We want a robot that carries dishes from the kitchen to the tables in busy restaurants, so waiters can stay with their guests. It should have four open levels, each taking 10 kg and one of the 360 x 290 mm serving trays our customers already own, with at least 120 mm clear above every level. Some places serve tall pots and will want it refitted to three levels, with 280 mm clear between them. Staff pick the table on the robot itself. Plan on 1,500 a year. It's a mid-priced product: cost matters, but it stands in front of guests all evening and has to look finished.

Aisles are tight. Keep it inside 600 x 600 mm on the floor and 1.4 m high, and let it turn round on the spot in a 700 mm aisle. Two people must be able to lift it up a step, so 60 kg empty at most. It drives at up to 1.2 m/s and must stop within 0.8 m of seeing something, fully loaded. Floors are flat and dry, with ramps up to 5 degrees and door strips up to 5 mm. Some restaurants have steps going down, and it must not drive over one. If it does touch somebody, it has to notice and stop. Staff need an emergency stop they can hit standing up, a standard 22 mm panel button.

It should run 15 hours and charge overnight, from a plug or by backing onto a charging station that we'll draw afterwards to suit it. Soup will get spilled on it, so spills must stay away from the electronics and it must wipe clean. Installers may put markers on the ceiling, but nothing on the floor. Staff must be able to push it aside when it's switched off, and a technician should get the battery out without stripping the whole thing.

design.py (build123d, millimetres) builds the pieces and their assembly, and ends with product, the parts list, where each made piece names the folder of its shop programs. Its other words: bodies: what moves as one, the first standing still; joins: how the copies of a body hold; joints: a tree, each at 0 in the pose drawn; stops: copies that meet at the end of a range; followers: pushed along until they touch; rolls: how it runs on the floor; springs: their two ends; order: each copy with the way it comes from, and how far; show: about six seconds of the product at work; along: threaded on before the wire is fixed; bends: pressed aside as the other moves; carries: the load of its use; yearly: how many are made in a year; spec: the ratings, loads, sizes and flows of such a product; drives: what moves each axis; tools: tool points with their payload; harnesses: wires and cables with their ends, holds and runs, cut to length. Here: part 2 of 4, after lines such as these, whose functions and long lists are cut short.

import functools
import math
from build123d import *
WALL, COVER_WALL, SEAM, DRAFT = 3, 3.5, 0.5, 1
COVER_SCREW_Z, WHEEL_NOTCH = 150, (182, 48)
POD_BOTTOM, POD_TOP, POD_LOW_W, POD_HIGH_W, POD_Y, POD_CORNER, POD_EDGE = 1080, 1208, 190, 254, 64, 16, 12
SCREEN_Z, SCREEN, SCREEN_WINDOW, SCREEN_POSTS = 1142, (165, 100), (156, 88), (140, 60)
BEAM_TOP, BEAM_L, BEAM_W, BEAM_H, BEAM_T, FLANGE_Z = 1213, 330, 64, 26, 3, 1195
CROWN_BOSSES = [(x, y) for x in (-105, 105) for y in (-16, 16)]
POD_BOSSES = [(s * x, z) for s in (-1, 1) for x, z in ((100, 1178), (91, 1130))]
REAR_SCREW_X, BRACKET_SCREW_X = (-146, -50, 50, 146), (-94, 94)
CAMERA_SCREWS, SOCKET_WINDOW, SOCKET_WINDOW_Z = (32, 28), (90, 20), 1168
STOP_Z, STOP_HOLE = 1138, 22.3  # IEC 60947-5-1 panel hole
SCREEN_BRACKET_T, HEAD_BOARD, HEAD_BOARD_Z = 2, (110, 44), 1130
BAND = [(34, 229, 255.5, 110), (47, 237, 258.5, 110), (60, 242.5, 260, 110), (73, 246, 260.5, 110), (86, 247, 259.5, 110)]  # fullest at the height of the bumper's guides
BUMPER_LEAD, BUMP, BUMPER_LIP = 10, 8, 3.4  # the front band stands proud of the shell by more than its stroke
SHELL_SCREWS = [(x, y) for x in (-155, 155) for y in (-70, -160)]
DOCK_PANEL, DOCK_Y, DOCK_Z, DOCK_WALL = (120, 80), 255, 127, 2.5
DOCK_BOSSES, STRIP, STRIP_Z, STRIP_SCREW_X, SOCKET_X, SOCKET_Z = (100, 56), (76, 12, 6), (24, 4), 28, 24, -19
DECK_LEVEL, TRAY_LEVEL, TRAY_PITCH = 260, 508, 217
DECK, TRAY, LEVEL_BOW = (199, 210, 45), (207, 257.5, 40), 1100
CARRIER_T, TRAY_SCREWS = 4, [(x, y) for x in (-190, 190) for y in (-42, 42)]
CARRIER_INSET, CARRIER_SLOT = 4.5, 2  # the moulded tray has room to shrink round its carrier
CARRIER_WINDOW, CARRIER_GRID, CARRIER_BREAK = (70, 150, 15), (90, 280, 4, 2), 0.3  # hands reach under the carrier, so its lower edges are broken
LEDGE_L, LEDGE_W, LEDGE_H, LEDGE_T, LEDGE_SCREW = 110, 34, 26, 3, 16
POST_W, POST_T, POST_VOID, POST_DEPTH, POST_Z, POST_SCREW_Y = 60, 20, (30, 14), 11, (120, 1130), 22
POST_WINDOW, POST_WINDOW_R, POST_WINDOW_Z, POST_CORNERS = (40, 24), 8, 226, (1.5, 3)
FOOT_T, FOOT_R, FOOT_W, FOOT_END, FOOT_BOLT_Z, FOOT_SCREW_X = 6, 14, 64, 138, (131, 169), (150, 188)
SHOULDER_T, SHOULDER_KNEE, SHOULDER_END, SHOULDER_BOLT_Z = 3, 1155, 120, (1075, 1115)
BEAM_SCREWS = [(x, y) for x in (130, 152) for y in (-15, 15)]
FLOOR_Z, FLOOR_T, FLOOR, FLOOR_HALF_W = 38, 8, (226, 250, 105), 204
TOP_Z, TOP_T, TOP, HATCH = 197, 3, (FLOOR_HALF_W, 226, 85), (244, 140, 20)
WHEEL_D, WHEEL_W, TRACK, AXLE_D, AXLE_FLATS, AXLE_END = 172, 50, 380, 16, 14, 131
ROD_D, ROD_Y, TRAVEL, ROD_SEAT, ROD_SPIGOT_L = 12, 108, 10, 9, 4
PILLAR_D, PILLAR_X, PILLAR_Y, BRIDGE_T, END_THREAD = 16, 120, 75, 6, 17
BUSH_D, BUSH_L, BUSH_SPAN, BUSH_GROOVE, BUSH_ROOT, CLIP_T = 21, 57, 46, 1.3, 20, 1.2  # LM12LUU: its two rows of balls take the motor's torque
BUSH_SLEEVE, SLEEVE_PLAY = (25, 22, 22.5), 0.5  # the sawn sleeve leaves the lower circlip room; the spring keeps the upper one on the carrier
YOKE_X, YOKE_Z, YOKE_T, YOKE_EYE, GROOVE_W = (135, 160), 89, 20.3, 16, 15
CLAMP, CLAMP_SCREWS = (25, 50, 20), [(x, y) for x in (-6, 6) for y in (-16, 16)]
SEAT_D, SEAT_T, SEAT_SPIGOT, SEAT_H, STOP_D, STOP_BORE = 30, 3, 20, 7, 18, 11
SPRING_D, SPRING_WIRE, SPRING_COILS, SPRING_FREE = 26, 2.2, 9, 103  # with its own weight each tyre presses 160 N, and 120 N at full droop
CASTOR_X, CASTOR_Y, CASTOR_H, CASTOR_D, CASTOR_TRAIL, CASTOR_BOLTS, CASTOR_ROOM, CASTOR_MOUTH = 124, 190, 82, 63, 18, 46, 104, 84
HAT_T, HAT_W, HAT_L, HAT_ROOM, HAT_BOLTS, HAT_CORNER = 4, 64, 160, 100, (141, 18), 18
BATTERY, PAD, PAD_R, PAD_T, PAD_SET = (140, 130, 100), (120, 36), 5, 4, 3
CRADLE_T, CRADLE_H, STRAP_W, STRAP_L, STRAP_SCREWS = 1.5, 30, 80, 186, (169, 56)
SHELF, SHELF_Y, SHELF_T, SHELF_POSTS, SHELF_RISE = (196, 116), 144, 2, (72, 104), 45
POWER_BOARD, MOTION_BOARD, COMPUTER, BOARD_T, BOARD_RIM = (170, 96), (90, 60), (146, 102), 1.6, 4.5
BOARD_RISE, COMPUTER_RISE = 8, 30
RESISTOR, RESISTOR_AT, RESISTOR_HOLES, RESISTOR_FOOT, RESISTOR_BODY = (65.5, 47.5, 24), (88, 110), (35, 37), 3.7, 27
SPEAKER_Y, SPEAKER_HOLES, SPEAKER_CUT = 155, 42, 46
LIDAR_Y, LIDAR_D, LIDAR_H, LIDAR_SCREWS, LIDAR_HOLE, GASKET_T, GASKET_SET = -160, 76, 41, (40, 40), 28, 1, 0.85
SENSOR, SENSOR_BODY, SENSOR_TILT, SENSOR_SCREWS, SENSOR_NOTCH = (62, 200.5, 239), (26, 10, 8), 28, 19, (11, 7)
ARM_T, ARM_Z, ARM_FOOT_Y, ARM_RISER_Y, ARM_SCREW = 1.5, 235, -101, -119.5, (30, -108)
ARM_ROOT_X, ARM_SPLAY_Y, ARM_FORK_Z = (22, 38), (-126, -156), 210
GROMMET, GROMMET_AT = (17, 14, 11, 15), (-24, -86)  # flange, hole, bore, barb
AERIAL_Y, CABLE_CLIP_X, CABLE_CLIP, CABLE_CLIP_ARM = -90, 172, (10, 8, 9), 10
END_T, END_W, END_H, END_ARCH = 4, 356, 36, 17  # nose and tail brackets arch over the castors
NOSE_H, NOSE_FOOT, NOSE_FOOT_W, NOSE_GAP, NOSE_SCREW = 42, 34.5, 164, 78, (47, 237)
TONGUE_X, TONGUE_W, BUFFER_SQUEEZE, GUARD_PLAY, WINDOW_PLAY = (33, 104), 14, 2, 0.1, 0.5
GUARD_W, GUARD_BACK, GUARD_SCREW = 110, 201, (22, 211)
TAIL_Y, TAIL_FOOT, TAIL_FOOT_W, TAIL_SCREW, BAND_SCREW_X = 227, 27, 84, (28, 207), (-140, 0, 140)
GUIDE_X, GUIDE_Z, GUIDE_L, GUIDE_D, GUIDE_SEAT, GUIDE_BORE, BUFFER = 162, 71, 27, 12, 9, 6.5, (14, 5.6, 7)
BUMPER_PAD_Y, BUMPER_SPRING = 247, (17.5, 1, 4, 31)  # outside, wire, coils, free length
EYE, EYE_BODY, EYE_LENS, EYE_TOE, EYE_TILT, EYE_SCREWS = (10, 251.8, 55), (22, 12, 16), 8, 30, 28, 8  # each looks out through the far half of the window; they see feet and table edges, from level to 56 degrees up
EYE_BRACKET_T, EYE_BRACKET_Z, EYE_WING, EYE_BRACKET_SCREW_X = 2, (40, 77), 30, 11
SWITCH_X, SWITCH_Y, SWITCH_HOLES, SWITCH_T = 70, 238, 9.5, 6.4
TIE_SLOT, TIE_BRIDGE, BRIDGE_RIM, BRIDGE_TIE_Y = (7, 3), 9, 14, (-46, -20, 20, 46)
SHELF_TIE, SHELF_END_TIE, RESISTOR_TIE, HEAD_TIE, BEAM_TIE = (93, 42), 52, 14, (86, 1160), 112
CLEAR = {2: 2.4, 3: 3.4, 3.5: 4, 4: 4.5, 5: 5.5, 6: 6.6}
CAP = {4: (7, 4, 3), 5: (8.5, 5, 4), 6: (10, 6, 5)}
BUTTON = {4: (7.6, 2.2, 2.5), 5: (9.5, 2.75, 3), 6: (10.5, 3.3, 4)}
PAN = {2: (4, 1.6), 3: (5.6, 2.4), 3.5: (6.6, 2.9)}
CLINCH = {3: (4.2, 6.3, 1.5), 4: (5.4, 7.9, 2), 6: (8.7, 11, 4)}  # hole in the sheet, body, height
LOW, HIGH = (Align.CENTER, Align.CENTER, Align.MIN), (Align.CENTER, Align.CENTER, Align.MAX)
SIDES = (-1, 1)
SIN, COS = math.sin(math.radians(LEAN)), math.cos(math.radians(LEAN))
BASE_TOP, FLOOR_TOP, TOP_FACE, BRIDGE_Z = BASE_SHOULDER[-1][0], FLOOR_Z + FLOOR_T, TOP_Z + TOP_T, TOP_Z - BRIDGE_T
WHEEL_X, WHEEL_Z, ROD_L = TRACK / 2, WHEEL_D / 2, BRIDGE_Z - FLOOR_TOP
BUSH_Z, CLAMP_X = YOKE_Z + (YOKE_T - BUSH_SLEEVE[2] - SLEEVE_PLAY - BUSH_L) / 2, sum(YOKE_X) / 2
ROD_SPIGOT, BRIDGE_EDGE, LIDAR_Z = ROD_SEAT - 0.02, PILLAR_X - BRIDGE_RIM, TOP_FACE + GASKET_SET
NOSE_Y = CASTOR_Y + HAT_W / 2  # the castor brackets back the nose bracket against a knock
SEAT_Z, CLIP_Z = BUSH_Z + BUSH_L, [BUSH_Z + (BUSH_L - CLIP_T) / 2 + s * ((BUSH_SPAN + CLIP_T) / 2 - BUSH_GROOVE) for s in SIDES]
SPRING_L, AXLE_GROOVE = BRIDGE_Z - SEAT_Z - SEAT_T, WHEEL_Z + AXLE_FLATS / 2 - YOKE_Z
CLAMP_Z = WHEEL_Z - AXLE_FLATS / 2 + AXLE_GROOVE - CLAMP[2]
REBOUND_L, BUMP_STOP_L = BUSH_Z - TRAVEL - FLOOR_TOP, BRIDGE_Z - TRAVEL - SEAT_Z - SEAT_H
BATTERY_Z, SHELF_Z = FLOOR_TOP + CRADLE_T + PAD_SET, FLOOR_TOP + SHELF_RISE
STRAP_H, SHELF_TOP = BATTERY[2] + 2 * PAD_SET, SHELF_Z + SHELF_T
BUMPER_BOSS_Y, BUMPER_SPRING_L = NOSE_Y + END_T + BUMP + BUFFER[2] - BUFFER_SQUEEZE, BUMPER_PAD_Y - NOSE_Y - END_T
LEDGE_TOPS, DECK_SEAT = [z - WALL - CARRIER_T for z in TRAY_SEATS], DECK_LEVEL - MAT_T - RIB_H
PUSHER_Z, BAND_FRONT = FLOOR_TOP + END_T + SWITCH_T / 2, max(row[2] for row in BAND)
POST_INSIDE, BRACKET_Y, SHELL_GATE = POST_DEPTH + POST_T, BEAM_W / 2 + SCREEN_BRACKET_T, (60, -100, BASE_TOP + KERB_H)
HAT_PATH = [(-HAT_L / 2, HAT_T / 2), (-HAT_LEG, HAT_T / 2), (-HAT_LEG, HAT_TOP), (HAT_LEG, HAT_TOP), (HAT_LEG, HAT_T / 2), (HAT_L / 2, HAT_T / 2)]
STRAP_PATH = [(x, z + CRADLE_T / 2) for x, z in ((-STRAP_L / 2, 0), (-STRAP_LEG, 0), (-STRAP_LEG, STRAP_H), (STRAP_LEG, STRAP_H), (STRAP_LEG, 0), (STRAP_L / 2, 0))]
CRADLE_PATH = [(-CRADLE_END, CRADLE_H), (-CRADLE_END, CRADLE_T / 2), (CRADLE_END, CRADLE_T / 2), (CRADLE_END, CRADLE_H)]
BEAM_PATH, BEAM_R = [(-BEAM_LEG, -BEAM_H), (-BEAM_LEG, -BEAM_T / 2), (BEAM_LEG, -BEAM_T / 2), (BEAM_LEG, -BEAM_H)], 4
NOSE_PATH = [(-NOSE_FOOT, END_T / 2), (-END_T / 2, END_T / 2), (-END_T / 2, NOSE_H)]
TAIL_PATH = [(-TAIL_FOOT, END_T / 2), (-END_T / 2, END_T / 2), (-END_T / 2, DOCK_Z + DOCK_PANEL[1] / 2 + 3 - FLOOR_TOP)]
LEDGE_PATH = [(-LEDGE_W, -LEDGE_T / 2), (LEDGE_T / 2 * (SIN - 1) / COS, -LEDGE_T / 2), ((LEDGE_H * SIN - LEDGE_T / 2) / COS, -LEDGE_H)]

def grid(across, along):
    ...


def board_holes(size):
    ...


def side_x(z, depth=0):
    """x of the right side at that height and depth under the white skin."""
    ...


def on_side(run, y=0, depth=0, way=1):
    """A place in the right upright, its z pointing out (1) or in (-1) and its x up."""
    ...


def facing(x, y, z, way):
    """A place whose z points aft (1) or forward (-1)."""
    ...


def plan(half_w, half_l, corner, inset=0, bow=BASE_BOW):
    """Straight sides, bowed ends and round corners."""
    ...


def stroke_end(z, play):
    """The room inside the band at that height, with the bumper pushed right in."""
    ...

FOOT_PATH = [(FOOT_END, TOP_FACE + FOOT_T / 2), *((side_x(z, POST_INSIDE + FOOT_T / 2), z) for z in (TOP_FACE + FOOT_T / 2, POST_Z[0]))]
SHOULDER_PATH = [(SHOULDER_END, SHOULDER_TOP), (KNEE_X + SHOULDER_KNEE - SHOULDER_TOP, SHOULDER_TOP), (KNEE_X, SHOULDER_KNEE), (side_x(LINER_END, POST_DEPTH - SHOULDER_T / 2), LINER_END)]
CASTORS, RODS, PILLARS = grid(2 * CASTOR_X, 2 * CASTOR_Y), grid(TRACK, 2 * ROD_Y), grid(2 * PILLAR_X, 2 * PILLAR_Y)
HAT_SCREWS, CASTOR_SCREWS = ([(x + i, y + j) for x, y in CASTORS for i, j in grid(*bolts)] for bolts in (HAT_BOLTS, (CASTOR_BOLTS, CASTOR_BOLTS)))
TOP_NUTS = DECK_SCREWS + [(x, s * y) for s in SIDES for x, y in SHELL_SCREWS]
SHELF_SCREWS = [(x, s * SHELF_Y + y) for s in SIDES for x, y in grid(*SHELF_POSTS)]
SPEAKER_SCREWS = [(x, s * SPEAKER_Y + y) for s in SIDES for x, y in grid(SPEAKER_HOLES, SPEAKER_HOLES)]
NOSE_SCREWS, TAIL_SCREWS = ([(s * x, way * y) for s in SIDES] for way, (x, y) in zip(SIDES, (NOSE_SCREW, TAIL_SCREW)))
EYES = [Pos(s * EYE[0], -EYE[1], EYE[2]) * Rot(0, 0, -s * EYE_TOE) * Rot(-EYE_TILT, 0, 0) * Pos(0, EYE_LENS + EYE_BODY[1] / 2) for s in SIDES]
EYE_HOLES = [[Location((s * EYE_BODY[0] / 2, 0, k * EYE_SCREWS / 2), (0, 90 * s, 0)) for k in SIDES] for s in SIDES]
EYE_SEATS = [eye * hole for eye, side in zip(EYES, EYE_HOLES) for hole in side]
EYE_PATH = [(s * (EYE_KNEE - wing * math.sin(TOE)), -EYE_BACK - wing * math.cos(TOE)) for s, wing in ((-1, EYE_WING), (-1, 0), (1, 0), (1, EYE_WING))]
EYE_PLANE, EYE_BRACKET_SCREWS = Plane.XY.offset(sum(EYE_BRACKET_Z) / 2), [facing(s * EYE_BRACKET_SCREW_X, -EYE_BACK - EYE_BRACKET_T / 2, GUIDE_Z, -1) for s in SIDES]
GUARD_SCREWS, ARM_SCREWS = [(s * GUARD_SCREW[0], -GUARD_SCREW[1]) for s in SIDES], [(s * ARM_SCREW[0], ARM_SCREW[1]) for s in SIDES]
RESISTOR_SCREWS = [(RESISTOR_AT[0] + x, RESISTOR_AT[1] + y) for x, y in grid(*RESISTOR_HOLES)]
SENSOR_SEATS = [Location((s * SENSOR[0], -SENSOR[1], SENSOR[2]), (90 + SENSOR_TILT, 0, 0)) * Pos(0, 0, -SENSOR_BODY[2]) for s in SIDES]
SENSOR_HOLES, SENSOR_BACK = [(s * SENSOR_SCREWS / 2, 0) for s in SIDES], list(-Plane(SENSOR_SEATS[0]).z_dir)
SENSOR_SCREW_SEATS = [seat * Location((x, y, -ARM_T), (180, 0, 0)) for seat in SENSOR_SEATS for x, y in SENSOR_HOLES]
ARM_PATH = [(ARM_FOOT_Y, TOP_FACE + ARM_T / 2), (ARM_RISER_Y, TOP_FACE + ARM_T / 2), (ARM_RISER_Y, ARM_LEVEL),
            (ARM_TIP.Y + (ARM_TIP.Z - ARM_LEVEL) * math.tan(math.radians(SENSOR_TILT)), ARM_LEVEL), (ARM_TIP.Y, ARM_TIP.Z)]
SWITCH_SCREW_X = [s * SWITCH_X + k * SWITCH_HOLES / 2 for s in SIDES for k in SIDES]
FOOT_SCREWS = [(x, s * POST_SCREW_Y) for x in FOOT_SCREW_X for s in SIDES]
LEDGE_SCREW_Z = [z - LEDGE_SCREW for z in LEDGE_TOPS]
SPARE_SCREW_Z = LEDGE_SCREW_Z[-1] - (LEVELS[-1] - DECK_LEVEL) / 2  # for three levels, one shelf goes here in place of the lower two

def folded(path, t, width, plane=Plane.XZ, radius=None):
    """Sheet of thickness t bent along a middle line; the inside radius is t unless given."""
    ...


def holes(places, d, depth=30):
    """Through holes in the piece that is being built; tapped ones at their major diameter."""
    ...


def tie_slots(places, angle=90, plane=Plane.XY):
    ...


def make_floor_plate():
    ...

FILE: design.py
def make_top_plate():
    with BuildPart() as plate:
        with BuildSketch():
            add(plan(*TOP))
            RectangleRounded(*HATCH, mode=Mode.SUBTRACT)  # with the deck off, strap and battery lift out here
        extrude(amount=TOP_T)
        holes(RODS, 15)  # room for the bridges' screw heads
        holes(PILLARS, 11)
        holes([(s * x, y) for s in SIDES for x, y in FOOT_SCREWS], CLEAR[6])
        holes(TOP_NUTS + ARM_SCREWS, CLINCH[4][0])
        holes([(x, LIDAR_Y + y) for x, y in grid(*LIDAR_SCREWS)], CLEAR[3])
        holes([(0, LIDAR_Y)], LIDAR_HOLE)
        holes([(0, AERIAL_Y)], CLEAR[6])
        holes([GROMMET_AT], GROMMET[1])
    return plate.part


def make_lidar_gasket():
    with BuildPart() as gasket:
        add(sleeve(LIDAR_D, LIDAR_HOLE, GASKET_T))
        holes(grid(*LIDAR_SCREWS), CLEAR[3])
    return gasket.part


def make_bridge_plate():
    inner = BRIDGE_EDGE - WHEEL_X
    with BuildPart() as plate:
        with BuildSketch() as outline:
            half = [(BRIDGE_RIM, ROD_Y + BRIDGE_RIM), (-BRIDGE_RIM, ROD_Y + BRIDGE_RIM), (inner, PILLAR_Y + 8)]
            Polygon(*half, *[(x, -y) for x, y in half[::-1]], align=None)
            fillet(outline.vertices(), 12)
            with Locations([(inner + 1.5 * BRIDGE_T, y) for y in BRIDGE_TIE_Y]):  # the harnesses are tied here, clear of the battery
                SlotOverall(10, BRIDGE_T, rotation=90, mode=Mode.SUBTRACT)
        extrude(amount=BRIDGE_T)
        holes([(0, s * ROD_Y) for s in SIDES], ROD_SEAT)  # H7
        holes([(x - WHEEL_X, y) for x, y in PILLARS if x > 0], CLEAR[6])
        holes([(x - WHEEL_X, y) for x, y in FOOT_SCREWS], 6)
        holes([(x - WHEEL_X, s * y) for x, y in SHELL_SCREWS for s in SIDES if x > 0 and y > -ROD_Y], 10)  # room for the top plate's nuts
    return plate.part


# One end of each column, as (diameter, distance from the end)
ROD_END = [(ROD_SPIGOT - 1, 0), (ROD_SPIGOT, 0.5), (ROD_SPIGOT, ROD_SPIGOT_L), (ROD_D - 0.6, ROD_SPIGOT_L), (ROD_D, ROD_SPIGOT_L + 0.3)]
PILLAR_END = [(PILLAR_D - 1, 0), (PILLAR_D, 0.5)]


def column(outline, spigot=0):
    ends = [(0, 0, -spigot), (0, 0, ROD_L + spigot)]
    with BuildPart() as bar:
        half = [(0, -spigot), *((d, z - spigot) for d, z in outline)]
        add(turned(*half, *[(d, ROD_L - z) for d, z in half[::-1]]))
        holes(ends, 6, END_THREAD)
        holes(ends, 5, END_THREAD + 3)
    return bar.part


def make_guide_rod():
    return column(ROD_END, ROD_SPIGOT_L)  # h6 shafting for LM12LUU; its spigots stand in reamed seats


def make_pillar():
    return column(PILLAR_END)


def make_wheel_carrier():
    back, front = (x - WHEEL_X for x in YOKE_X)
    near, far = ROD_Y - YOKE_EYE, ROD_Y + YOKE_EYE
    with BuildPart() as carrier:
        with BuildSketch():
            with BuildLine():
                FilletPolyline((0, -near), (front, -near), (front, near), (0, near), radius=9)
                FilletPolyline((0, -far), (front, -far), (back, -near), (back, near), (front, far), (0, far), radius=15)
                for s in SIDES:
                    CenterArc((0, s * ROD_Y), YOKE_EYE, -90, 180)
            make_face()
        extrude(amount=YOKE_T)
        holes([(0, s * ROD_Y) for s in SIDES], BUSH_D)  # H7 for LM12LUU
        chamfer([e for e in carrier.edges(Select.LAST).filter_by(GeomType.CIRCLE)], 0.3)
        holes([(CLAMP_X - WHEEL_X + x, y) for x, y in CLAMP_SCREWS], 5)
        Box(WHEEL_D, GROOVE_W, 2 * AXLE_GROOVE, mode=Mode.SUBTRACT)  # seat for the axle's flat
    return carrier.part


def make_axle_clamp():
    with BuildPart() as clamp:
        Box(*CLAMP, align=LOW)
        holes(CLAMP_SCREWS, CLEAR[5])
        with Locations((0, 0, CLAMP[2])):
            Box(WHEEL_D, GROOVE_W, 2 * AXLE_GROOVE, mode=Mode.SUBTRACT)
    return clamp.part


def turned(*outline):
    """A round piece from its half section, as (diameter, z)."""
    with BuildPart() as piece:
        with BuildSketch(Plane.XZ):
            Polygon(*[(d / 2, z) for d, z in outline], align=None)
        revolve(axis=Axis.Z)
    return piece.part


def sleeve(d, bore, length):
    return turned((bore, 0), (d, 0), (d, length), (bore, length))


GUIDE_OUTLINE = [(GUIDE_SEAT - 0.52, 0), (GUIDE_SEAT + 0.08, 0.3), (GUIDE_SEAT + 0.08, END_T), (GUIDE_D, END_T), (GUIDE_D, GUIDE_L)]


def make_spring_seat():
    return turned((ROD_D + 0.7, 0), (SEAT_D, 0), (SEAT_D - 0.1, SEAT_T), (SEAT_SPIGOT, SEAT_T), (SEAT_SPIGOT - 0.6, SEAT_H), (ROD_D + 0.5, SEAT_H))


def make_bumper_guide():
    return turned((GUIDE_BORE, 0), *GUIDE_OUTLINE, (GUIDE_BORE, GUIDE_L))


def make_bumper_buffer():
    return sleeve(*BUFFER)


def make_bush_sleeve():
    return sleeve(*BUSH_SLEEVE)


def make_wheel_spring():
    return sleeve(SPRING_D, SPRING_D - 2 * SPRING_WIRE, SPRING_L)


def make_bumper_spring():
    return sleeve(BUMPER_SPRING[0], BUMPER_SPRING[0] - 2 * BUMPER_SPRING[1], BUMPER_SPRING_L)


def make_rebound_stop():
    return sleeve(STOP_D, STOP_BORE, REBOUND_L)


def make_bump_stop():
    return sleeve(STOP_D, STOP_BORE, BUMP_STOP_L)


def make_castor_bracket():
    with BuildPart() as hat:
        add(folded(HAT_PATH, HAT_T, HAT_W))
        chamfer([edge for edge in hat.edges().filter_by(Axis.Z) if abs(edge.center().X) > HAT_L / 2 - 1], HAT_CORNER)  # room for the bands
        holes(grid(*HAT_BOLTS), CLEAR[6])
        holes(grid(CASTOR_BOLTS, CASTOR_BOLTS), CLINCH[6][0], CASTOR_H)
    return hat.part


def make_battery_cradle():
    with BuildPart() as cradle:
        add(folded(CRADLE_PATH, CRADLE_T, STRAP_L, Plane.YZ))
        holes(grid(*STRAP_SCREWS), CLEAR[5])
    return cradle.part


def make_battery_strap():
    with BuildPart() as strap:
        add(folded(STRAP_PATH, CRADLE_T, STRAP_W))
        holes(grid(*STRAP_SCREWS), CLEAR[5])
    return strap.part


def make_battery_pad():
    with BuildPart() as pad:
        with BuildSketch():
            RectangleRounded(*PAD, PAD_R)
        extrude(amount=PAD_T)
    return pad.part


def make_board_shelf():
    with BuildPart() as shelf:
        with BuildSketch():
            RectangleRounded(*SHELF, 6)
        extrude(amount=SHELF_T)
        holes(grid(*SHELF_POSTS), CLEAR[4])
        holes(board_holes(POWER_BOARD) + board_holes(MOTION_BOARD) + board_holes(COMPUTER), CLINCH[3][0])
        tie_slots(grid(2 * SHELF_TIE[0] - TIE_BRIDGE, 2 * SHELF_TIE[1]))
        tie_slots([*grid(2 * SHELF_END_TIE, SHELF[1] - 2 * TIE_BRIDGE), (RESISTOR_TIE, TIE_BRIDGE - SHELF[1] / 2)], 0)
    return shelf.part


def end_bracket(path, foot_w):  # origin on the floor plate, under its back
    with BuildPart() as bracket:
        add(folded(path, END_T, END_W, Plane.YZ))
        with BuildSketch(Plane.XZ):
            with GridLocations(foot_w + END_W, 0, 2, 1):
                RectangleRounded(END_W, 2 * END_ARCH, 4)
        extrude(amount=END_H, mode=Mode.SUBTRACT)
    return bracket.part


def make_nose_bracket():
    with BuildPart() as bracket:
        add(end_bracket(NOSE_PATH, NOSE_FOOT_W))
        with BuildSketch(Plane.XZ):  # room for the cameras
            RectangleRounded(NOSE_GAP, 2 * END_ARCH, 4)
        extrude(amount=NOSE_FOOT, mode=Mode.SUBTRACT)
        extrude(Pos(0, NOSE_Y) * stroke_end(FLOOR_TOP, WINDOW_PLAY), NOSE_H, (0, 0, 1), mode=Mode.INTERSECT)
        holes([(x, y + NOSE_Y) for x, y in NOSE_SCREWS], CLEAR[5])
        holes([(x, NOSE_Y - SWITCH_Y) for x in SWITCH_SCREW_X], 2)
        holes([Pos(0, NOSE_Y, -FLOOR_TOP) * place for place in EYE_BRACKET_SCREWS], 3)
        holes([facing(s * GUIDE_X, 0, GUIDE_Z - FLOOR_TOP, 1) for s in SIDES], GUIDE_SEAT)
    return bracket.part


def make_camera_guard():  # it also shuts the cameras' notch from below
    with BuildPart() as guard:
        with BuildSketch() as outline:
            add(stroke_end(BAND[0][0], GUARD_PLAY))
            with Locations((0, -GUARD_BACK)):
                Rectangle(GUARD_W, GUARD_W, align=(Align.CENTER, Align.MAX), mode=Mode.INTERSECT)
            fillet(outline.vertices(), 5)
        extrude(amount=END_T)
        holes(GUARD_SCREWS, CLEAR[6])
    return guard.part


def make_floor_sensor_bracket():  # it stands behind the lidar, and reaches round its head with two arms
    (inner, outer), (near, far), half = ARM_ROOT_X, ARM_SPLAY_Y, SENSOR_BODY[0] / 2
    with BuildPart() as bracket:
        add(folded(ARM_PATH, ARM_T, 4 * SENSOR[0], Plane.YZ))
        for z, root, tip, mode in ((TOP_FACE, outer, SENSOR[0] + half, Mode.INTERSECT), (ARM_FORK_Z, inner, SENSOR[0] - half, Mode.SUBTRACT)):
            with BuildSketch(Plane.XY.offset(z)):
                side = [(tip, -DECK[1]), (tip, far), (root, near), (root, 0)]
                Polygon(*side, *[(-x, y) for x, y in side[::-1]], align=None)
            extrude(amount=DECK_LEVEL - z, mode=mode)
        with Locations([seat * Pos(0, -SENSOR_NOTCH[1] / 2) for seat in SENSOR_SEATS]):  # the plugs pass here
            Box(SENSOR_NOTCH[0], 2 * SENSOR_NOTCH[1], 3 * ARM_T, align=(Align.CENTER, Align.MIN, Align.CENTER), mode=Mode.SUBTRACT)
        holes(SENSOR_SCREW_SEATS, CLEAR[2], 2 * ARM_T)
        holes(upward(ARM_SCREWS, TOP_FACE), CLEAR[4], 2 * ARM_T)
    return bracket.part


def make_camera_bracket():  # its wings turn the cameras inward, and their holes tilt them up
    with BuildPart() as bracket:
        add(folded(EYE_PATH, EYE_BRACKET_T, EYE_BRACKET_Z[1] - EYE_BRACKET_Z[0], EYE_PLANE))
        holes(EYE_SEATS + EYE_BRACKET_SCREWS, CLEAR[3], 5)
    return bracket.part


def make_tail_bracket():
    middle = DOCK_Z - FLOOR_TOP
    with BuildPart() as bracket:
        add(end_bracket(TAIL_PATH, TAIL_FOOT_W))
        with BuildSketch(Plane.XZ):
            with Locations([(s * (DOCK_PANEL[0] + END_W) / 2, END_H + END_W / 2) for s in SIDES]):
                RectangleRounded(END_W, END_W, 15)
            with Locations((0, middle)):  # wires of the dock panel
                RectangleRounded(DOCK_BOSSES[0] - 16, DOCK_PANEL[1] - 12, 8)
        extrude(amount=END_T, mode=Mode.SUBTRACT)
        holes([(x, y - TAIL_Y) for x, y in TAIL_SCREWS], CLEAR[5])
        holes([facing(x, 0, GUIDE_Z - FLOOR_TOP, 1) for x in BAND_SCREW_X], CLEAR[3.5])
        holes([facing(x, 0, middle + z, 1) for x, z in grid(*DOCK_BOSSES)], CLEAR[3.5])
    return bracket.part


def post_places(heights, depth, way=1):
    return [on_side(z, s * POST_SCREW_Y, depth, way) for z in heights for s in SIDES]


def make_foot_bracket():
    with BuildPart() as foot:
        add(folded(FOOT_PATH, FOOT_T, FOOT_W, radius=FOOT_R))
        holes([(x, y, TOP_FACE) for x, y in FOOT_SCREWS], CLEAR[6])
        holes(post_places(FOOT_BOLT_Z, POST_INSIDE), 6)
        holes([(CABLE_CLIP_X, CABLE_CLIP_ARM, TOP_FACE)], 4)
    return foot.part


def up_post(z):
    return (z - POST_Z[0]) / COS


POST_HOLES = {CLEAR[6]: FOOT_BOLT_Z, 4: [COVER_SCREW_Z], 5: sorted([*LEDGE_SCREW_Z, SPARE_SCREW_Z, *SHOULDER_BOLT_Z])}


def make_upright():  # an extrusion along x, its inner face on z = 0
    with BuildPart() as post:
        with BuildSketch(Plane.YZ):
            with Locations((0, -POST_T / 2)):
                RectangleRounded(POST_W, POST_T, POST_CORNERS[0])
                RectangleRounded(*POST_VOID, POST_CORNERS[1], mode=Mode.SUBTRACT)  # cable way
        extrude(amount=POST_Z[1] - POST_Z[0])
        for d, heights in POST_HOLES.items():
            holes([(up_post(z), s * POST_SCREW_Y) for z in heights for s in SIDES], d)
        with BuildSketch():  # the cables come in here
            with Locations((up_post(POST_WINDOW_Z), 0)):
                RectangleRounded(*POST_WINDOW, POST_WINDOW_R)
        extrude(amount=-POST_T / 2, mode=Mode.SUBTRACT)
    return post.part


def make_shoulder_bracket():
    with BuildPart() as shoulder:
        add(folded(SHOULDER_PATH, SHOULDER_T, POST_W))
        holes(post_places(SHOULDER_BOLT_Z, POST_DEPTH), CLEAR[5])
        holes([(x, y, BEAM_TOP) for x, y in BEAM_SCREWS], CLINCH[4][0])
    return shoulder.part


FLANGE_NUTS = [facing(x, s * (BEAM_W / 2 - BEAM_T), FLANGE_Z, -s) for s, row in zip(SIDES, (BRACKET_SCREW_X, REAR_SCREW_X)) for x in row]


def make_crown_beam():  # its top lies on z = 0
    with BuildPart() as beam:
        add(folded(BEAM_PATH, BEAM_T, BEAM_L, Plane.YZ, BEAM_R))
        holes([(s * x, y) for s in SIDES for x, y in BEAM_SCREWS], CLEAR[4])
        holes(CROWN_BOSSES, CLEAR[3.5])
        holes(grid(*CAMERA_SCREWS), CLEAR[3])
        holes([(0, 0)], 28)  # the camera's plugs
        tie_slots(grid(2 * BEAM_TIE, TIE_BRIDGE), 0)
        holes([Pos(0, 0, -BEAM_TOP) * nut for nut in FLANGE_NUTS], CLINCH[4][0], 5)
    return beam.part


def make_screen_bracket():  # drawn flat about the screen's middle, its back on z = 0
    with BuildPart() as bracket:
        with BuildSketch() as outline:
            (x, z), top = POD_BOSSES[2], FLANGE_Z + 10 - SCREEN_Z
            half = [(SCREEN[0] / 2 + 10, -40), (x + 8, z - SCREEN_Z), (x + 8, top)]
            Polygon(*half, *[(-u, v) for u, v in half[::-1]], align=None)
            fillet(outline.vertices(), 5)
            with Locations((0, SOCKET_WINDOW_Z - SCREEN_Z)):
                RectangleRounded(*SOCKET_WINDOW, 5, mode=Mode.SUBTRACT)
        extrude(amount=SCREEN_BRACKET_T)
        holes([(x, FLANGE_Z - SCREEN_Z) for x in BRACKET_SCREW_X], CLEAR[4])
        holes([(x, z - SCREEN_Z) for x, z in POD_BOSSES], CLEAR[3.5])
        holes(grid(*SCREEN_POSTS), CLEAR[3])
        holes([(x, HEAD_BOARD_Z - SCREEN_Z + z) for x, z in board_holes(HEAD_BOARD)], CLINCH[3][0])
        tie_slots([(HEAD_TIE[0] + s * TIE_BRIDGE / 2, HEAD_TIE[1] - SCREEN_Z) for s in SIDES])
    return bracket.part


def make_tray_bracket():  # origin where its top meets the liner
    with BuildPart() as bracket:
        add(folded(LEDGE_PATH, LEDGE_T, LEDGE_L))
        fillet(bracket.edges().sort_by(SortBy.LENGTH)[:4], 6)  # hands reach in here
        reach = [TRAY_SCREWS[-1][0] - side_x(z, POST_INSIDE + WALL) for z in LEDGE_TOPS]
        with BuildSketch():  # slots take up the lean, so one bracket serves all levels
            with Locations([(reach[1], y) for _, y in TRAY_SCREWS[:2]]):
                SlotCenterToCenter(math.ceil(reach[2] - reach[0]), CLEAR[4])
        extrude(amount=-LEDGE_T, mode=Mode.SUBTRACT)
        seat = Pos(-side_x(LEDGE_TOPS[0], POST_INSIDE + WALL), 0, -LEDGE_TOPS[0])
        holes([seat * place for place in post_places(LEDGE_SCREW_Z[:1], POST_INSIDE)], CLEAR[5])
    return bracket.part


def make_tray_carrier():
    with BuildPart() as carrier:
        with BuildSketch():
            add(plan(*TRAY, CARRIER_INSET, LEVEL_BOW))
            with GridLocations(*CARRIER_GRID):
                RectangleRounded(*CARRIER_WINDOW, mode=Mode.SUBTRACT)
            with Locations(TRAY_SCREWS):
                SlotCenterToCenter(CARRIER_SLOT, CLEAR[4], mode=Mode.SUBTRACT)
        extrude(amount=CARRIER_T)
    return carrier.part


def bare_board(size):
    with BuildPart() as board:
        Box(*size, BOARD_T, align=LOW)
        holes(board_holes(size), 3.2)
    return board.part


def make_power_board():
    return bare_board(POWER_BOARD)


def make_motion_board():
    return bare_board(MOTION_BOARD)


def make_head_board():
    with BuildPart() as board:
        add(bare_board(HEAD_BOARD))
        holes([(5.3 - HEAD_BOARD[0] / 2, 0)], 3)  # the inlet's peg
    return board.part


# ---------------------------------------------------------------- bought units
# Hub motor, about z with its axle toward -z: 27 slots, 30 magnets, two 6003 bearings
DRUM_D, BACK_IRON_D, MAGNET_D, STATOR_D, STACK_L, BEARING = 136, 133, (125, 119), 118, 26, (17, 35, 10)
BEARING_Z = (-23, 11)


def make_motor_axle():
    end = AXLE_END - WHEEL_X
    with BuildPart() as axle:
        add(turned((8, end), (AXLE_D - 1, end), (AXLE_D, end + 0.5), (AXLE_D, YOKE_X[1] - WHEEL_X), (BEARING[0], YOKE_X[1] - WHEEL_X), (BEARING[0], BEARING_Z[0] + BEARING[2]),
                   (22, BEARING_Z[0] + BEARING[2]), (22, BEARING_Z[1]), (BEARING[0], BEARING_Z[1]), (BEARING[0], 21), (0, 21), (0, -8), (8, -8)))
        with Locations([(s * (AXLE_FLATS + 4) / 2, 0, end) for s in SIDES]):  # flats take the torque
            Box(4, AXLE_D, YOKE_X[1] - AXLE_END, align=LOW, mode=Mode.SUBTRACT)
    return axle.part


def make_motor_stator():
    with BuildPart() as stator:
        add(turned((22, -2), (76, -2), (76, -STACK_L / 2), (STATOR_D, -STACK_L / 2), (STATOR_D, STACK_L / 2), (76, STACK_L / 2), (76, 2), (22, 2)))
        with PolarLocations(STATOR_D / 2, 27):
            Box(28, 2.5, STACK_L, mode=Mode.SUBTRACT)
    return stator.part


def make_motor_drive():  # servo drive with the magnetic encoder, on the stator's web
    return turned((24, -2), (74, -2), (74, -5), (40, -5), (40, -10), (24, -10))


def make_motor_magnets():
    with BuildPart() as ring:
        Cylinder(MAGNET_D[0] / 2, STACK_L)
        Hole(MAGNET_D[1] / 2)
        with PolarLocations(MAGNET_D[1] / 2, 30):
            Box(4, 1, STACK_L, mode=Mode.SUBTRACT)
    return ring.part


def make_motor_back_iron():  # cast into the drum; it carries the flux from magnet to magnet
    return Pos(0, 0, -STACK_L / 2) * sleeve(BACK_IRON_D, MAGNET_D[0], STACK_L)


def make_motor_bearing():
    return sleeve(BEARING[1], BEARING[0] + 0.06, BEARING[2])


def make_motor_drum():
    (near, far), side, seat = BEARING_Z, WHEEL_W / 2, BEARING[1]
    return turned((18, -side - 1), (60, -side - 1), (110, 2 - side), (DRUM_D, 2 - side), (DRUM_D, side - 2), (110, side - 2), (60, side), (0, side), (0, 22), (30, 22),
                  (30, far + BEARING[2]), (seat, far + BEARING[2]), (seat, far), (44, far), (44, 19), (MAGNET_D[0], 19), (MAGNET_D[0], STACK_L / 2),
                  (BACK_IRON_D, STACK_L / 2), (BACK_IRON_D, -STACK_L / 2), (MAGNET_D[0], -STACK_L / 2), (MAGNET_D[0], -19), (44, -19),
                  (44, near + BEARING[2]), (seat, near + BEARING[2]), (seat, near), (18, near))


def make_tyre():
    with BuildPart() as tyre:
        Cylinder(WHEEL_D / 2, WHEEL_W)
        fillet(tyre.edges().filter_by(GeomType.CIRCLE), 10)
        Hole(DRUM_D / 2)
        with Locations((0, 0, -9), (0, 0, 6)):  # tread grooves
            add(sleeve(WHEEL_D + 2, WHEEL_D - 4, 3), mode=Mode.SUBTRACT)
    return tyre.part


CASTOR_AXLE = Location((0, CASTOR_TRAIL, CASTOR_D / 2 - CASTOR_H), (0, 90, 0))


def make_castor_plate():
    with BuildPart() as plate:
        with BuildSketch():
            RectangleRounded(60, 60, 5)
        extrude(amount=-2)
        holes(grid(CASTOR_BOLTS, CASTOR_BOLTS), 6.2)
        add(turned((0, -2), (29, -2), (37, -5.9), (8, -5.9), (8, -12.2), (12, -12.2), (7, -14), (0, -14)))  # upper race and king pin
    return plate.part


def make_castor_fork():
    with BuildPart() as fork:
        add(folded([(-13.5, -60), (-13.5, -11), (13.5, -11), (13.5, -60)], 2, 2 * CASTOR_D))
        with BuildSketch(Plane.YZ) as cheek:
            Polygon((-20, -9), (-20, -18), (CASTOR_TRAIL - 3, -58.5), (CASTOR_TRAIL + 9, -58.5), (20, -9), align=None)
            fillet(cheek.vertices().group_by(Axis.Y)[0], 6)
        extrude(amount=CASTOR_D, both=True, mode=Mode.INTERSECT)
        add(turned((0, -10), (40, -10), (37, -6), (0, -6)))  # lower race
        holes([(0, 0)], 8.2)
        with Locations(CASTOR_AXLE):
            add(turned((0, -16.5), (10, -16.5), (10, -14.5), (6, -14.5), (6, 14.5), (10, 14.5), (10, 16.5), (0, 16.5)))
    return fork.part


def make_castor_wheel():
    with BuildPart() as wheel:
        half = [(6.2, 12.3), (15, 12.3), (15, 4), (33, 4), (35, 10), (CASTOR_D, 10)]
        add(turned(*half, *[(d, -z) for d, z in half[::-1]]))
        fillet(wheel.edges().filter_by(GeomType.CIRCLE).group_by(SortBy.RADIUS)[-1], 3)
    return wheel.part


def make_ball_bush():
    a, b = (BUSH_L - BUSH_SPAN) / 2, (BUSH_L - BUSH_SPAN) / 2 + BUSH_GROOVE
    half = [(ROD_D + 0.04, 0), (BUSH_D - 0.8, 0), (BUSH_D, 0.4), (BUSH_D, a), (BUSH_ROOT, a), (BUSH_ROOT, b), (BUSH_D, b)]
    return turned(*half, *[(d, BUSH_L - z) for d, z in half[::-1]])


def make_circlip():  # DIN 471
    with BuildPart() as clip:
        with BuildSketch():
            with Locations((0, 0.5)):
                Circle(BUSH_ROOT / 2 + 2.2)
            with Locations((0, -BUSH_ROOT / 2 - 1.5)):
                RectangleRounded(11.6, 5, 1.5)
                Rectangle(3.6, 8, mode=Mode.SUBTRACT)
                with GridLocations(7.6, 0, 2, 1):
                    Circle(1, mode=Mode.SUBTRACT)
            Circle(BUSH_ROOT / 2, mode=Mode.SUBTRACT)
        extrude(amount=CLIP_T)
    return clip.part


def make_battery():
    with BuildPart() as pack:
        Box(*BATTERY, align=LOW)
        fillet(pack.edges(), 4)
    return pack.part


# Sockets on bought units: the plug's width, thickness and depth
PLUGS = {"JST PH 2": (5.8, 4.5, 4.5), "JST PH 3": (7.8, 4.5, 4.5), "JST PH 4": (9.8, 4.5, 4.5), "JST VH 2": (7.9, 8.5, 7), "JST PHD 20": (21.8, 5, 4.5)}
SOCKET_H, EYE_SOCKET = 8, 13
COMPUTER_SOCKETS = {"power": ("JST VH 2", -28, 40), "serial": ("JST PH 3", 60, 15), "lidar": ("JST PH 4", 55, -20), "display": ("JST PHD 20", -48, 12), "marker": ("JST PH 4", -58, 28), "touch": ("JST PH 4", -60, -4),
                    "left eye": ("JST PH 4", -38, -42), "right eye": ("JST PH 4", 38, -42), "front speaker": ("JST PH 2", 45, 44), "rear speaker": ("JST PH 2", -10, 44)}
SCREEN_SOCKETS = {"display": ("JST PHD 20", -15), "touch": ("JST PH 4", -36), "power": ("JST PH 2", 25)}
SCREEN_BACK = 18  # from the bracket to the case


def socket(place, plug):
    w, t, deep = PLUGS[plug]
    with Locations(place):
        Box(w + 2, t + 2, SOCKET_H, align=HIGH)
        Box(w + 0.4, t + 0.4, deep + 0.3, align=HIGH, mode=Mode.SUBTRACT)


def make_computer():  # 3.5 inch single-board format
    with BuildPart() as computer:
        add(bare_board(COMPUTER))
        for plug, x, y in COMPUTER_SOCKETS.values():
            socket((x, y, BOARD_T + SOCKET_H), plug)
    return computer.part


def make_computer_sink():
    with BuildPart() as sink:
        Box(50, 50, 14, align=LOW)
        with Locations((0, 0, 3)):
            with GridLocations(6, 0, 8, 1):
                Box(4, 50, 11, align=LOW, mode=Mode.SUBTRACT)
    return sink.part


def make_lidar():
    with BuildPart() as lidar:
        add(turned((0, 0), (LIDAR_D, 0), (LIDAR_D, 20), (70, 22), (68, LIDAR_H - 2), (64, LIDAR_H), (0, LIDAR_H)))
        holes(grid(*LIDAR_SCREWS), 3, 7)
        socket(Rot(180, 0, 0), "JST PH 4")
    return lidar.part


def make_obstacle_camera():
    with BuildPart() as camera:
        Box(*EYE_BODY)
        fillet(camera.edges().filter_by(Axis.X), 1.5)
        with Locations(facing(0, -EYE_BODY[1] / 2, 0, -1)):
            add(turned((0, 0), (8, 0), (8, 4), (10, 4), (10, EYE_LENS), (7, EYE_LENS), (6, EYE_LENS - 0.5), (0, EYE_LENS - 0.5)))  # M8 lens
        holes(EYE_HOLES[0] + EYE_HOLES[1], 3, 7)
        socket((0, 0, EYE_SOCKET), "JST PH 4")
    return camera.part


def make_floor_sensor():  # its back lies on z = 0
    with BuildPart() as sensor:
        Box(*SENSOR_BODY, align=LOW)
        fillet(sensor.edges().filter_by(Axis.Z), 1.5)
        socket(Rot(180, 0, 0), "JST PH 3")
        holes(SENSOR_HOLES, 2, 6)
        holes([(s * 2, 0, SENSOR_BODY[2]) for s in SIDES], 2, 0.3)  # emitter and receiver
    return sensor.part


def make_brake_resistor():
    long, wide, high = RESISTOR
    with BuildPart() as resistor:
        with BuildSketch(Plane.YZ):
            Rectangle(wide, RESISTOR_FOOT, align=(Align.CENTER, Align.MIN))
            RectangleRounded(RESISTOR_BODY, high, 2, align=(Align.CENTER, Align.MIN))
            with Locations((0, (high + RESISTOR_FOOT) / 2)):  # fins
                with GridLocations(RESISTOR_BODY, 4, 2, 4):
                    Rectangle(5, 2, mode=Mode.SUBTRACT)
        extrude(amount=long / 2, both=True)
        holes(grid(*RESISTOR_HOLES), 4.4)
    return resistor.part


def make_grommet():
    flange, hole, bore, barb = GROMMET
    with BuildPart() as grommet:
        add(turned((bore, -5), (hole - 1, -5), (barb, -0.5), (barb, 0), (hole - 0.1, 0), (hole - 0.1, TOP_T), (flange, TOP_T), (flange, TOP_T + 1.5), (bore, TOP_T + 1.5)))
        with Locations((0, 0, TOP_T)):  # slit into four fingers
            with PolarLocations(0, 2, angular_range=180):
                Box(flange, 2, 10, align=(Align.CENTER, Align.CENTER, Align.MAX), mode=Mode.SUBTRACT)
    return grommet.part


def make_marker_camera():
    with BuildPart() as camera:
        Box(40, 36, 20, align=LOW)
        fillet(camera.edges().filter_by(Axis.Z), 3)
        add(turned((0, 20), (24, 20), (24, 32), (46, 32), (46, 34), (14, 34), (14, 40), (0, 40)))  # lamp board and M12 lens
        with Locations((0, 0, 34)):
            with PolarLocations(15, 8):
                Cylinder(2.5, 3, align=LOW)  # infrared lamps
        holes(grid(*CAMERA_SCREWS), 3, 7)
        socket(Location((0, -5, 0), (180, 0, 0)), "JST PH 2")
        socket(Location((0, 5, 0), (180, 0, 0)), "JST PH 4")
    return camera.part

def make_screen_case():  # its posts stand on z = 0
    with BuildPart() as case:
        with BuildSketch(Plane.XY.offset(SCREEN_BACK)):
            RectangleRounded(*SCREEN, 3)
        extrude(amount=7)
        with Locations(grid(*SCREEN_POSTS)):
            Cylinder(3.5, SCREEN_BACK, align=LOW)
        holes(grid(*SCREEN_POSTS), 3, 7)
        for plug, x in SCREEN_SOCKETS.values():
            socket(Location((x, SOCKET_WINDOW_Z - SCREEN_Z, SCREEN_BACK - SOCKET_H), (180, 0, 0)), plug)
    return case.part


def make_screen_glass():
    with BuildPart() as glass:
        with BuildSketch(Plane.XY.offset(SCREEN_BACK + 7)):
            RectangleRounded(*SCREEN, 3)
        extrude(amount=1.5)
    return glass.part


def make_speaker():  # its front lies on z = 0
    with BuildPart() as speaker:
        with BuildSketch():
            RectangleRounded(52, 52, 5)
        extrude(amount=2.5)
        add(turned((0, 0), (47, 0), (47, 6), (30, 20.5), (40, 20.5), (40, 34.5), (0, 34.5)))
        add(turned((0, 0), (44, 0), (16, 10), (0, 7)), mode=Mode.SUBTRACT)  # cone
        holes(grid(SPEAKER_HOLES, SPEAKER_HOLES), CLEAR[3])
    return speaker.part


LEVER_HINGE, LEVER_L, LEVER_REST, LEVER_STOP = (-8.6, -7.6, 0), 45, 17, 1


def make_bumper_switch():
    with BuildPart() as switch:
        with Locations((0, -2.2, 0)):
            Box(19.8, 10.2, SWITCH_T)
        with Locations([(x, 6.1) for x in (-8, 0.8, 8)]):  # solder tags
            Box(0.5, 6.4, 3.2)
        holes([(s * SWITCH_HOLES / 2, 0) for s in SIDES], 2.35)
        holes([LEVER_HINGE], 1.3, 1.9)
    return switch.part


def make_switch_lever():
    with BuildPart() as lever:
        with Locations(Location(LEVER_HINGE, (0, 0, -LEVER_REST))):
            Cylinder(0.6, 3.6)
            Box(LEVER_L, 0.3, 3.6, align=(Align.MIN, Align.CENTER, Align.CENTER))
    return lever.part


def make_stop_body():
    return turned((0, -13), (22, -13), (22, 0), (29.5, 0), (29.5, 10), (27.5, 11), (18.3, 11), (18.3, 5), (0, 5))


def make_stop_head():
    with BuildPart() as head:
        add(turned((0, 10), (18, 10), (18, 20), (38, 20), (40, 21), (40, 39), (0, 39)))
        fillet(head.edges().group_by(Axis.Z)[-1], 9.5)
    return head.part


def make_stop_nut():
    with BuildPart() as nut:
        add(sleeve(29, 22, 6))
        with PolarLocations(14.5, 12):
            Hole(1.5)
    return nut.part


def make_stop_contacts():
    with BuildPart() as contacts:
        with Locations((0, 0, -13)):
            Box(29.5, 29.5, 6, align=HIGH)
        with Locations((-5, 0, -19), (5, 0, -19)):
            Box(9.7, 38, 28, align=HIGH)
        with Locations([(x, y, -39) for x, y in grid(10, 38)]):  # wire entries
            Box(4.5, 12, 4.5, mode=Mode.SUBTRACT)
        holes([(x, y, -47) for x, y in grid(10, 28)], 6.5, 3)  # terminal screws
    return contacts.part


MAIN_TABS = (9, 7)  # from pole to pole, and between the tabs of each


def make_main_switch():
    with BuildPart() as switch:
        add(turned((0, -14), (19.6, -14), (19.6, -8), (20.8, -DOCK_WALL), (19.8, -DOCK_WALL), (19.8, 0), (23, 0), (22, 2), (17.6, 2), (17.6, -5), (0, -5)))
        with Locations([(x, y, -14) for x, y in grid(*MAIN_TABS)]):
            Box(4.8, 0.8, 8, align=HIGH)
    return switch.part


def make_main_rocker():
    with BuildPart() as rocker:
        with Locations(Location((0, 0, 1), (10, 0, 0))):
            Cylinder(8, 6)
        Cylinder(1, 17.4, rotation=(0, 90, 0))
    return rocker.part


def make_charge_socket():  # GX16-2, the panel's back on z = 0
    with BuildPart() as shell:
        add(turned((0, -7.5), (16, -7.5), (16, -2.5), (19, -2.5), (19, 0), (16, 0), (16, 11.5), (13.2, 11.5), (13.2, 1), (0, 1)))
        with Locations((-3.8, 0, -12), (3.8, 0, -12)):
            Cylinder(1, 20, align=LOW)
    return shell.part


def make_aerial():  # its stud passes the top plate, which is its ground plane
    return turned((0, -9), (6, -9), (6, 0), (12, 0), (12, 6), (10, 8), (9, 40), (6, 42), (0, 42))


def hexagon(flats, bore, height):
    with BuildPart() as nut:
        with BuildSketch():
            RegularPolygon(flats / 2, 6, major_radius=False)
            if bore:
                Circle(bore / 2, mode=Mode.SUBTRACT)
        extrude(amount=height)
    return nut.part


def make_post(d, flats, length):  # male-female standoff
    with BuildPart() as post:
        add(hexagon(flats, 0, length))
        Cylinder(d / 2, 2 * d, align=HIGH)
        holes([(0, 0, length)], d, 2 * d)
    return post.part


def make_clinch_nut(d):
    shank, body, high = CLINCH[d]
    return turned((d, -0.9), (shank, -0.9), (shank, 0), (body, 0), (body, high), (d, high))


def make_cable_clip():  # the cable runs along x, above the origin
    outside, bore, wide = CABLE_CLIP
    with BuildPart() as clip:
        with BuildSketch(Plane.YZ):
            Rectangle(CABLE_CLIP_ARM + wide / 2, 2, align=Align.MIN)
            with Locations((0, outside / 2)):
                Circle(outside / 2)
                Circle(bore / 2, mode=Mode.SUBTRACT)
        extrude(amount=wide / 2, both=True)
        holes([(0, CABLE_CLIP_ARM)], CLEAR[4])
    return clip.part


def keyed(body, top, key, depth):
    with BuildPart() as screw:
        add(body)
        with BuildSketch(Plane.XY.offset(top)):
            RegularPolygon(key / 2, 6, major_radius=False)
        extrude(amount=-depth, mode=Mode.SUBTRACT)
    return screw.part


@functools.cache
def make_cap_screw(d, length):  # ISO 4762
    head, high, key = CAP[d]
    return keyed(turned((0, -length), (d, -length), (d, 0), (head, 0), (head, 0.9 * high), (0.9 * head, high), (0, high)), high, key, 0.55 * high)


@functools.cache
def make_button_screw(d, length):  # ISO 7380
    head, high, key = BUTTON[d]
    return keyed(turned((0, -length), (d, -length), (d, 0), (head, 0), (head, 0.15 * high), (0.85 * head, 0.55 * high), (0.5 * head, high), (0, high)), high, key, 0.6 * high)


@functools.cache
def make_pan_screw(d, length):  # ISO 7045, and the tapping screw
    head, high = PAN[d]
    with BuildPart() as screw:
        add(turned((0, -length), (0.7 * d, -length), (d, 0.3 * d - length), (d, 0), (head, 0), (head, 0.45 * high), (0.6 * head, high), (0, high)))
        with BuildSketch(Plane.XY.offset(high)):
            Rectangle(0.5 * head, 0.2 * d)
            Rectangle(0.2 * d, 0.5 * head)
        extrude(amount=-0.55 * high, mode=Mode.SUBTRACT)
    return screw.part


def make_tray_screw():  # ISO 10642 M4x16
    return keyed(turned((0, -16), (4, -16), (4, -2.5), (9, 0), (0, 0)), 0, 2.5, 1.8)


def make_blanking_screw():  # ISO 4026 M5x10, flush in a shelf hole that is not in use
    return keyed(turned((0, -10), (3.8, -10), (5, -9.4), (5, 0), (0, 0)), 0, 2.5, 3)


def make_rod_screw():  # ISO 7380-2 M6x16
    return keyed(turned((0, -16), (6, -16), (6, 0), (13.6, 0), (13.6, 1.2), (10, 1.2), (8.5, 2.4), (5.5, 3.3), (0, 3.3)), 3.3, 4, 2)


def make_guide_pin():  # ISO 7379 6 x 40, M5
    end = GUIDE_L + BUMP + BUFFER[2] - BUFFER_SQUEEZE
    return keyed(turned((0, -9.5), (5, -9.5), (5, 0), (6, 0), (6, end), (10, end), (10, end + 4.5), (0, end + 4.5)), end + 4.5, 3, 2.4)


# ---------------------------------------------------------------- what it carries
def make_dish(long, wide, high, flare, wall):
    with BuildPart() as dish:
        for inset, mode in ((0, Mode.ADD), (wall, Mode.SUBTRACT)):
            with BuildSketch(Plane.XY.offset(high)):
                RectangleRounded(long - 3 * inset, wide - 3 * inset, 35 - inset)
            extrude(amount=inset - high, taper=flare, mode=mode)
    return dish.part


def make_pot():
    return turned((0, 0), (90, 0), (112, 62), (124, 70), (116, 70), (106, 63), (85, 4), (0, 4))


# ---------------------------------------------------------------- places
TURNED = Rot(0, 0, 180)
HANDS = [TURNED, Rot(0, 0, 0)]  # left, right, as seen from the front
HUBS = [hand * Location((WHEEL_X, 0, WHEEL_Z), (0, 90, 0)) for hand in HANDS]
SWITCHES = [Location((s * SWITCH_X, -SWITCH_Y, PUSHER_Z), (0, 90 - 90 * s, 0)) for s in SIDES]  # levers outward, so that a knock on a corner trips one
BUMPER_BOSSES = [facing(s * GUIDE_X, -BUMPER_BOSS_Y, GUIDE_Z, 1) for s in SIDES]
DOCK, STOP, SCREEN_SEAT = facing(0, DOCK_Y, DOCK_Z, 1), facing(0, POD_Y, STOP_Z, 1), facing(0, -BRACKET_Y, SCREEN_Z, -1)
STRIP_SEATS = [DOCK * Location((s * STRIP_SCREW_X, z, -DOCK_WALL), (180, 0, 0)) for z in STRIP_Z for s in SIDES]
FOOT_TOP = TOP_FACE + FOOT_T
BOARD_Z, COMPUTER_Z, HEAD_BOARD_Y = SHELF_TOP + BOARD_RISE, SHELF_TOP + COMPUTER_RISE, BOARD_RISE - BEAM_W / 2
BOARD_POSTS = [(x, s * SHELF_Y + y) for s, size in zip(SIDES, (MOTION_BOARD, POWER_BOARD)) for x, y in board_holes(size)]
COMPUTER_POSTS = [(x, y - SHELF_Y) for x, y in board_holes(COMPUTER)]


def upward(points, z):
    return [Pos(x, y, z) for x, y in points]


def downward(points, z):
    return [Location((x, y, z), (180, 0, 0)) for x, y in points]


def both(places):
    return [hand * place for hand in HANDS for place in places]


def copies(piece, places):
    return [place * piece for place in places]


if __name__ == "__main__":
    assembly = Compound(children=[
        Pos(0, 0, FLOOR_Z) * make_floor_plate(),  # Floor plate-1
        *copies(make_castor_bracket(), upward(CASTORS, FLOOR_TOP)),  # Castor bracket
        *copies(make_clinch_nut(6), upward(CASTOR_SCREWS, CASTOR_H + HAT_T)),  # Castor nut
        *copies(make_castor_plate(), upward(CASTORS, CASTOR_H)),  # Castor plate
        *copies(make_castor_fork(), upward(CASTORS, CASTOR_H)),  # Castor fork
        *copies(make_castor_wheel(), [place * CASTOR_AXLE for place in upward(CASTORS, CASTOR_H)]),  # Castor wheel
        *copies(make_button_screw(6, 10), downward(CASTOR_SCREWS, CASTOR_H - 2)),  # Castor screw
        *copies(make_button_screw(6, 10), upward(HAT_SCREWS, FLOOR_TOP + HAT_T)),  # Castor bracket screw
        *copies(make_guide_rod(), upward(RODS, FLOOR_TOP)),  # Guide rod
        *copies(make_pillar(), upward(PILLARS, FLOOR_TOP)),  # Pillar
        *copies(make_cap_screw(6, 16), downward(PILLARS, FLOOR_Z)),  # Floor screw
        *copies(make_rod_screw(), downward(RODS, FLOOR_Z) + upward(RODS, TOP_Z)),  # Rod screw
        *copies(make_rebound_stop(), upward(RODS, FLOOR_TOP)),  # Rebound stop
        *copies(make_wheel_carrier(), both([Pos(WHEEL_X, 0, YOKE_Z)])),  # Wheel carrier
        *copies(make_ball_bush(), upward(RODS, BUSH_Z)),  # Ball bush
        *copies(make_bush_sleeve(), downward(RODS, YOKE_Z)),  # Bush sleeve
        *copies(make_circlip(), [place for z in CLIP_Z for place in upward(RODS, z)]),  # Circlip
        *copies(make_motor_axle(), HUBS),  # Motor axle
        *copies(make_motor_stator(), HUBS),  # Motor stator
        *copies(make_motor_drive(), HUBS),  # Motor drive
        *copies(make_motor_drum(), HUBS),  # Motor drum
        *copies(make_motor_back_iron(), HUBS),  # Motor back iron
        *copies(make_motor_magnets(), HUBS),  # Motor magnets
        *copies(make_motor_bearing(), [hub * Pos(0, 0, z) for hub in HUBS for z in BEARING_Z]),  # Motor bearing
        *copies(make_tyre(), HUBS),  # Tyre
        *copies(make_axle_clamp(), both([Pos(CLAMP_X, 0, CLAMP_Z)])),  # Axle clamp
        *copies(make_cap_screw(5, 35), both(downward([(CLAMP_X + x, y) for x, y in CLAMP_SCREWS], CLAMP_Z))),  # Clamp screw
        *copies(make_spring_seat(), upward(RODS, SEAT_Z)),  # Spring seat
        *copies(make_wheel_spring(), upward(RODS, SEAT_Z + SEAT_T)),  # Wheel spring
        *copies(make_bump_stop(), downward(RODS, BRIDGE_Z)),  # Bump stop
        *copies(make_bridge_plate(), both([Pos(WHEEL_X, 0, BRIDGE_Z)])),  # Bridge plate
        *copies(make_cap_screw(6, 16), upward(PILLARS, TOP_Z)),  # Bridge screw
        *copies(make_speaker(), upward([(0, s * SPEAKER_Y) for s in SIDES], FLOOR_TOP)),  # Speaker
        *copies(make_pan_screw(3, 8), upward(SPEAKER_SCREWS, FLOOR_TOP + 2.5)),  # Speaker screw
        Pos(*RESISTOR_AT, FLOOR_TOP) * make_brake_resistor(),  # Brake resistor-1
        *copies(make_button_screw(4, 10), upward(RESISTOR_SCREWS, FLOOR_TOP + RESISTOR_FOOT)),  # Resistor screw
        Pos(0, 0, FLOOR_TOP) * make_battery_cradle(),  # Battery cradle-1
        *copies(make_battery_pad(), [Pos(0, 0, z) for z in (BATTERY_Z - PAD_SET, BATTERY_Z + BATTERY[2] + PAD_SET - PAD_T)]),  # Battery pad
        Pos(0, 0, BATTERY_Z) * make_battery(),  # Battery-1
        Pos(0, 0, FLOOR_TOP + CRADLE_T) * make_battery_strap(),  # Battery strap-1
        *copies(make_cap_screw(5, 10), upward(grid(*STRAP_SCREWS), FLOOR_TOP + 2 * CRADLE_T)),  # Strap screw
        *copies(make_post(4, 7, SHELF_RISE), upward(SHELF_SCREWS, FLOOR_TOP)),  # Shelf post
        *copies(make_board_shelf(), upward([(0, s * SHELF_Y) for s in SIDES], SHELF_Z)),  # Board shelf
        *copies(make_clinch_nut(3), downward(COMPUTER_POSTS, SHELF_Z)),  # Computer nut
        *copies(make_button_screw(4, 8), upward(SHELF_SCREWS, SHELF_TOP)),  # Shelf screw
        *copies(sleeve(CLINCH[3][0], 3, BOARD_RISE + SHELF_T), upward(BOARD_POSTS, SHELF_Z) + [facing(x, -BRACKET_Y, HEAD_BOARD_Z + z, 1) for x, z in board_holes(HEAD_BOARD)]),  # Standoff
        Pos(0, -SHELF_Y, BOARD_Z) * make_motion_board(),  # Motion board-1
        Pos(0, SHELF_Y, BOARD_Z) * make_power_board(),  # Power board-1
        facing(0, HEAD_BOARD_Y, HEAD_BOARD_Z, 1) * make_head_board(),  # Head board-1
        *copies(make_pan_screw(3, 6), upward(BOARD_POSTS, BOARD_Z + BOARD_T) + [facing(x, HEAD_BOARD_Y + BOARD_T, HEAD_BOARD_Z + z, 1) for x, z in board_holes(HEAD_BOARD)]),  # Board screw
        *copies(make_post(3, 5.5, COMPUTER_RISE), upward(COMPUTER_POSTS, SHELF_TOP)),  # Computer post
        Pos(0, -SHELF_Y, COMPUTER_Z) * make_computer(),  # Computer-1
        Pos(0, -SHELF_Y, COMPUTER_Z + BOARD_T) * make_computer_sink(),  # Computer sink-1
        *copies(make_pan_screw(3, 6), upward(COMPUTER_POSTS, COMPUTER_Z + BOARD_T)),  # Computer screw
        Pos(0, -NOSE_Y, FLOOR_TOP) * make_nose_bracket(),  # Nose bracket-1
        Pos(0, 0, FLOOR_Z - END_T) * make_camera_guard(),  # Camera guard-1
        *copies(make_button_screw(6, 12), downward(GUARD_SCREWS, FLOOR_Z - END_T)),  # Camera guard screw
        Pos() * make_camera_bracket(),  # Camera bracket-1
        *copies(make_pan_screw(3, 6), EYE_BRACKET_SCREWS),  # Camera bracket screw
        *copies(make_obstacle_camera(), EYES),  # Obstacle camera
        *copies(make_pan_screw(3, 8), [seat * Pos(0, 0, EYE_BRACKET_T) for seat in EYE_SEATS]),  # Obstacle camera screw
        *copies(make_bumper_switch(), SWITCHES),  # Bumper switch
        *copies(make_switch_lever(), SWITCHES),  # Switch lever
        *copies(make_pan_screw(2, 10), upward([(x, -SWITCH_Y) for x in SWITCH_SCREW_X], FLOOR_TOP + END_T + SWITCH_T)),  # Switch screw
        *copies(make_bumper_guide(), [facing(s * GUIDE_X, -NOSE_Y - END_T, GUIDE_Z, 1) for s in SIDES]),  # Bumper guide
        *copies(make_bumper_spring(), [facing(s * GUIDE_X, -BUMPER_PAD_Y, GUIDE_Z, 1) for s in SIDES]),  # Bumper spring
        *copies(make_guide_pin(), BUMPER_BOSSES),  # Guide pin
        *copies(make_bumper_buffer(), BUMPER_BOSSES),  # Bumper buffer
        *copies(sleeve(6, 5, -8), BUMPER_BOSSES),  # Bumper insert
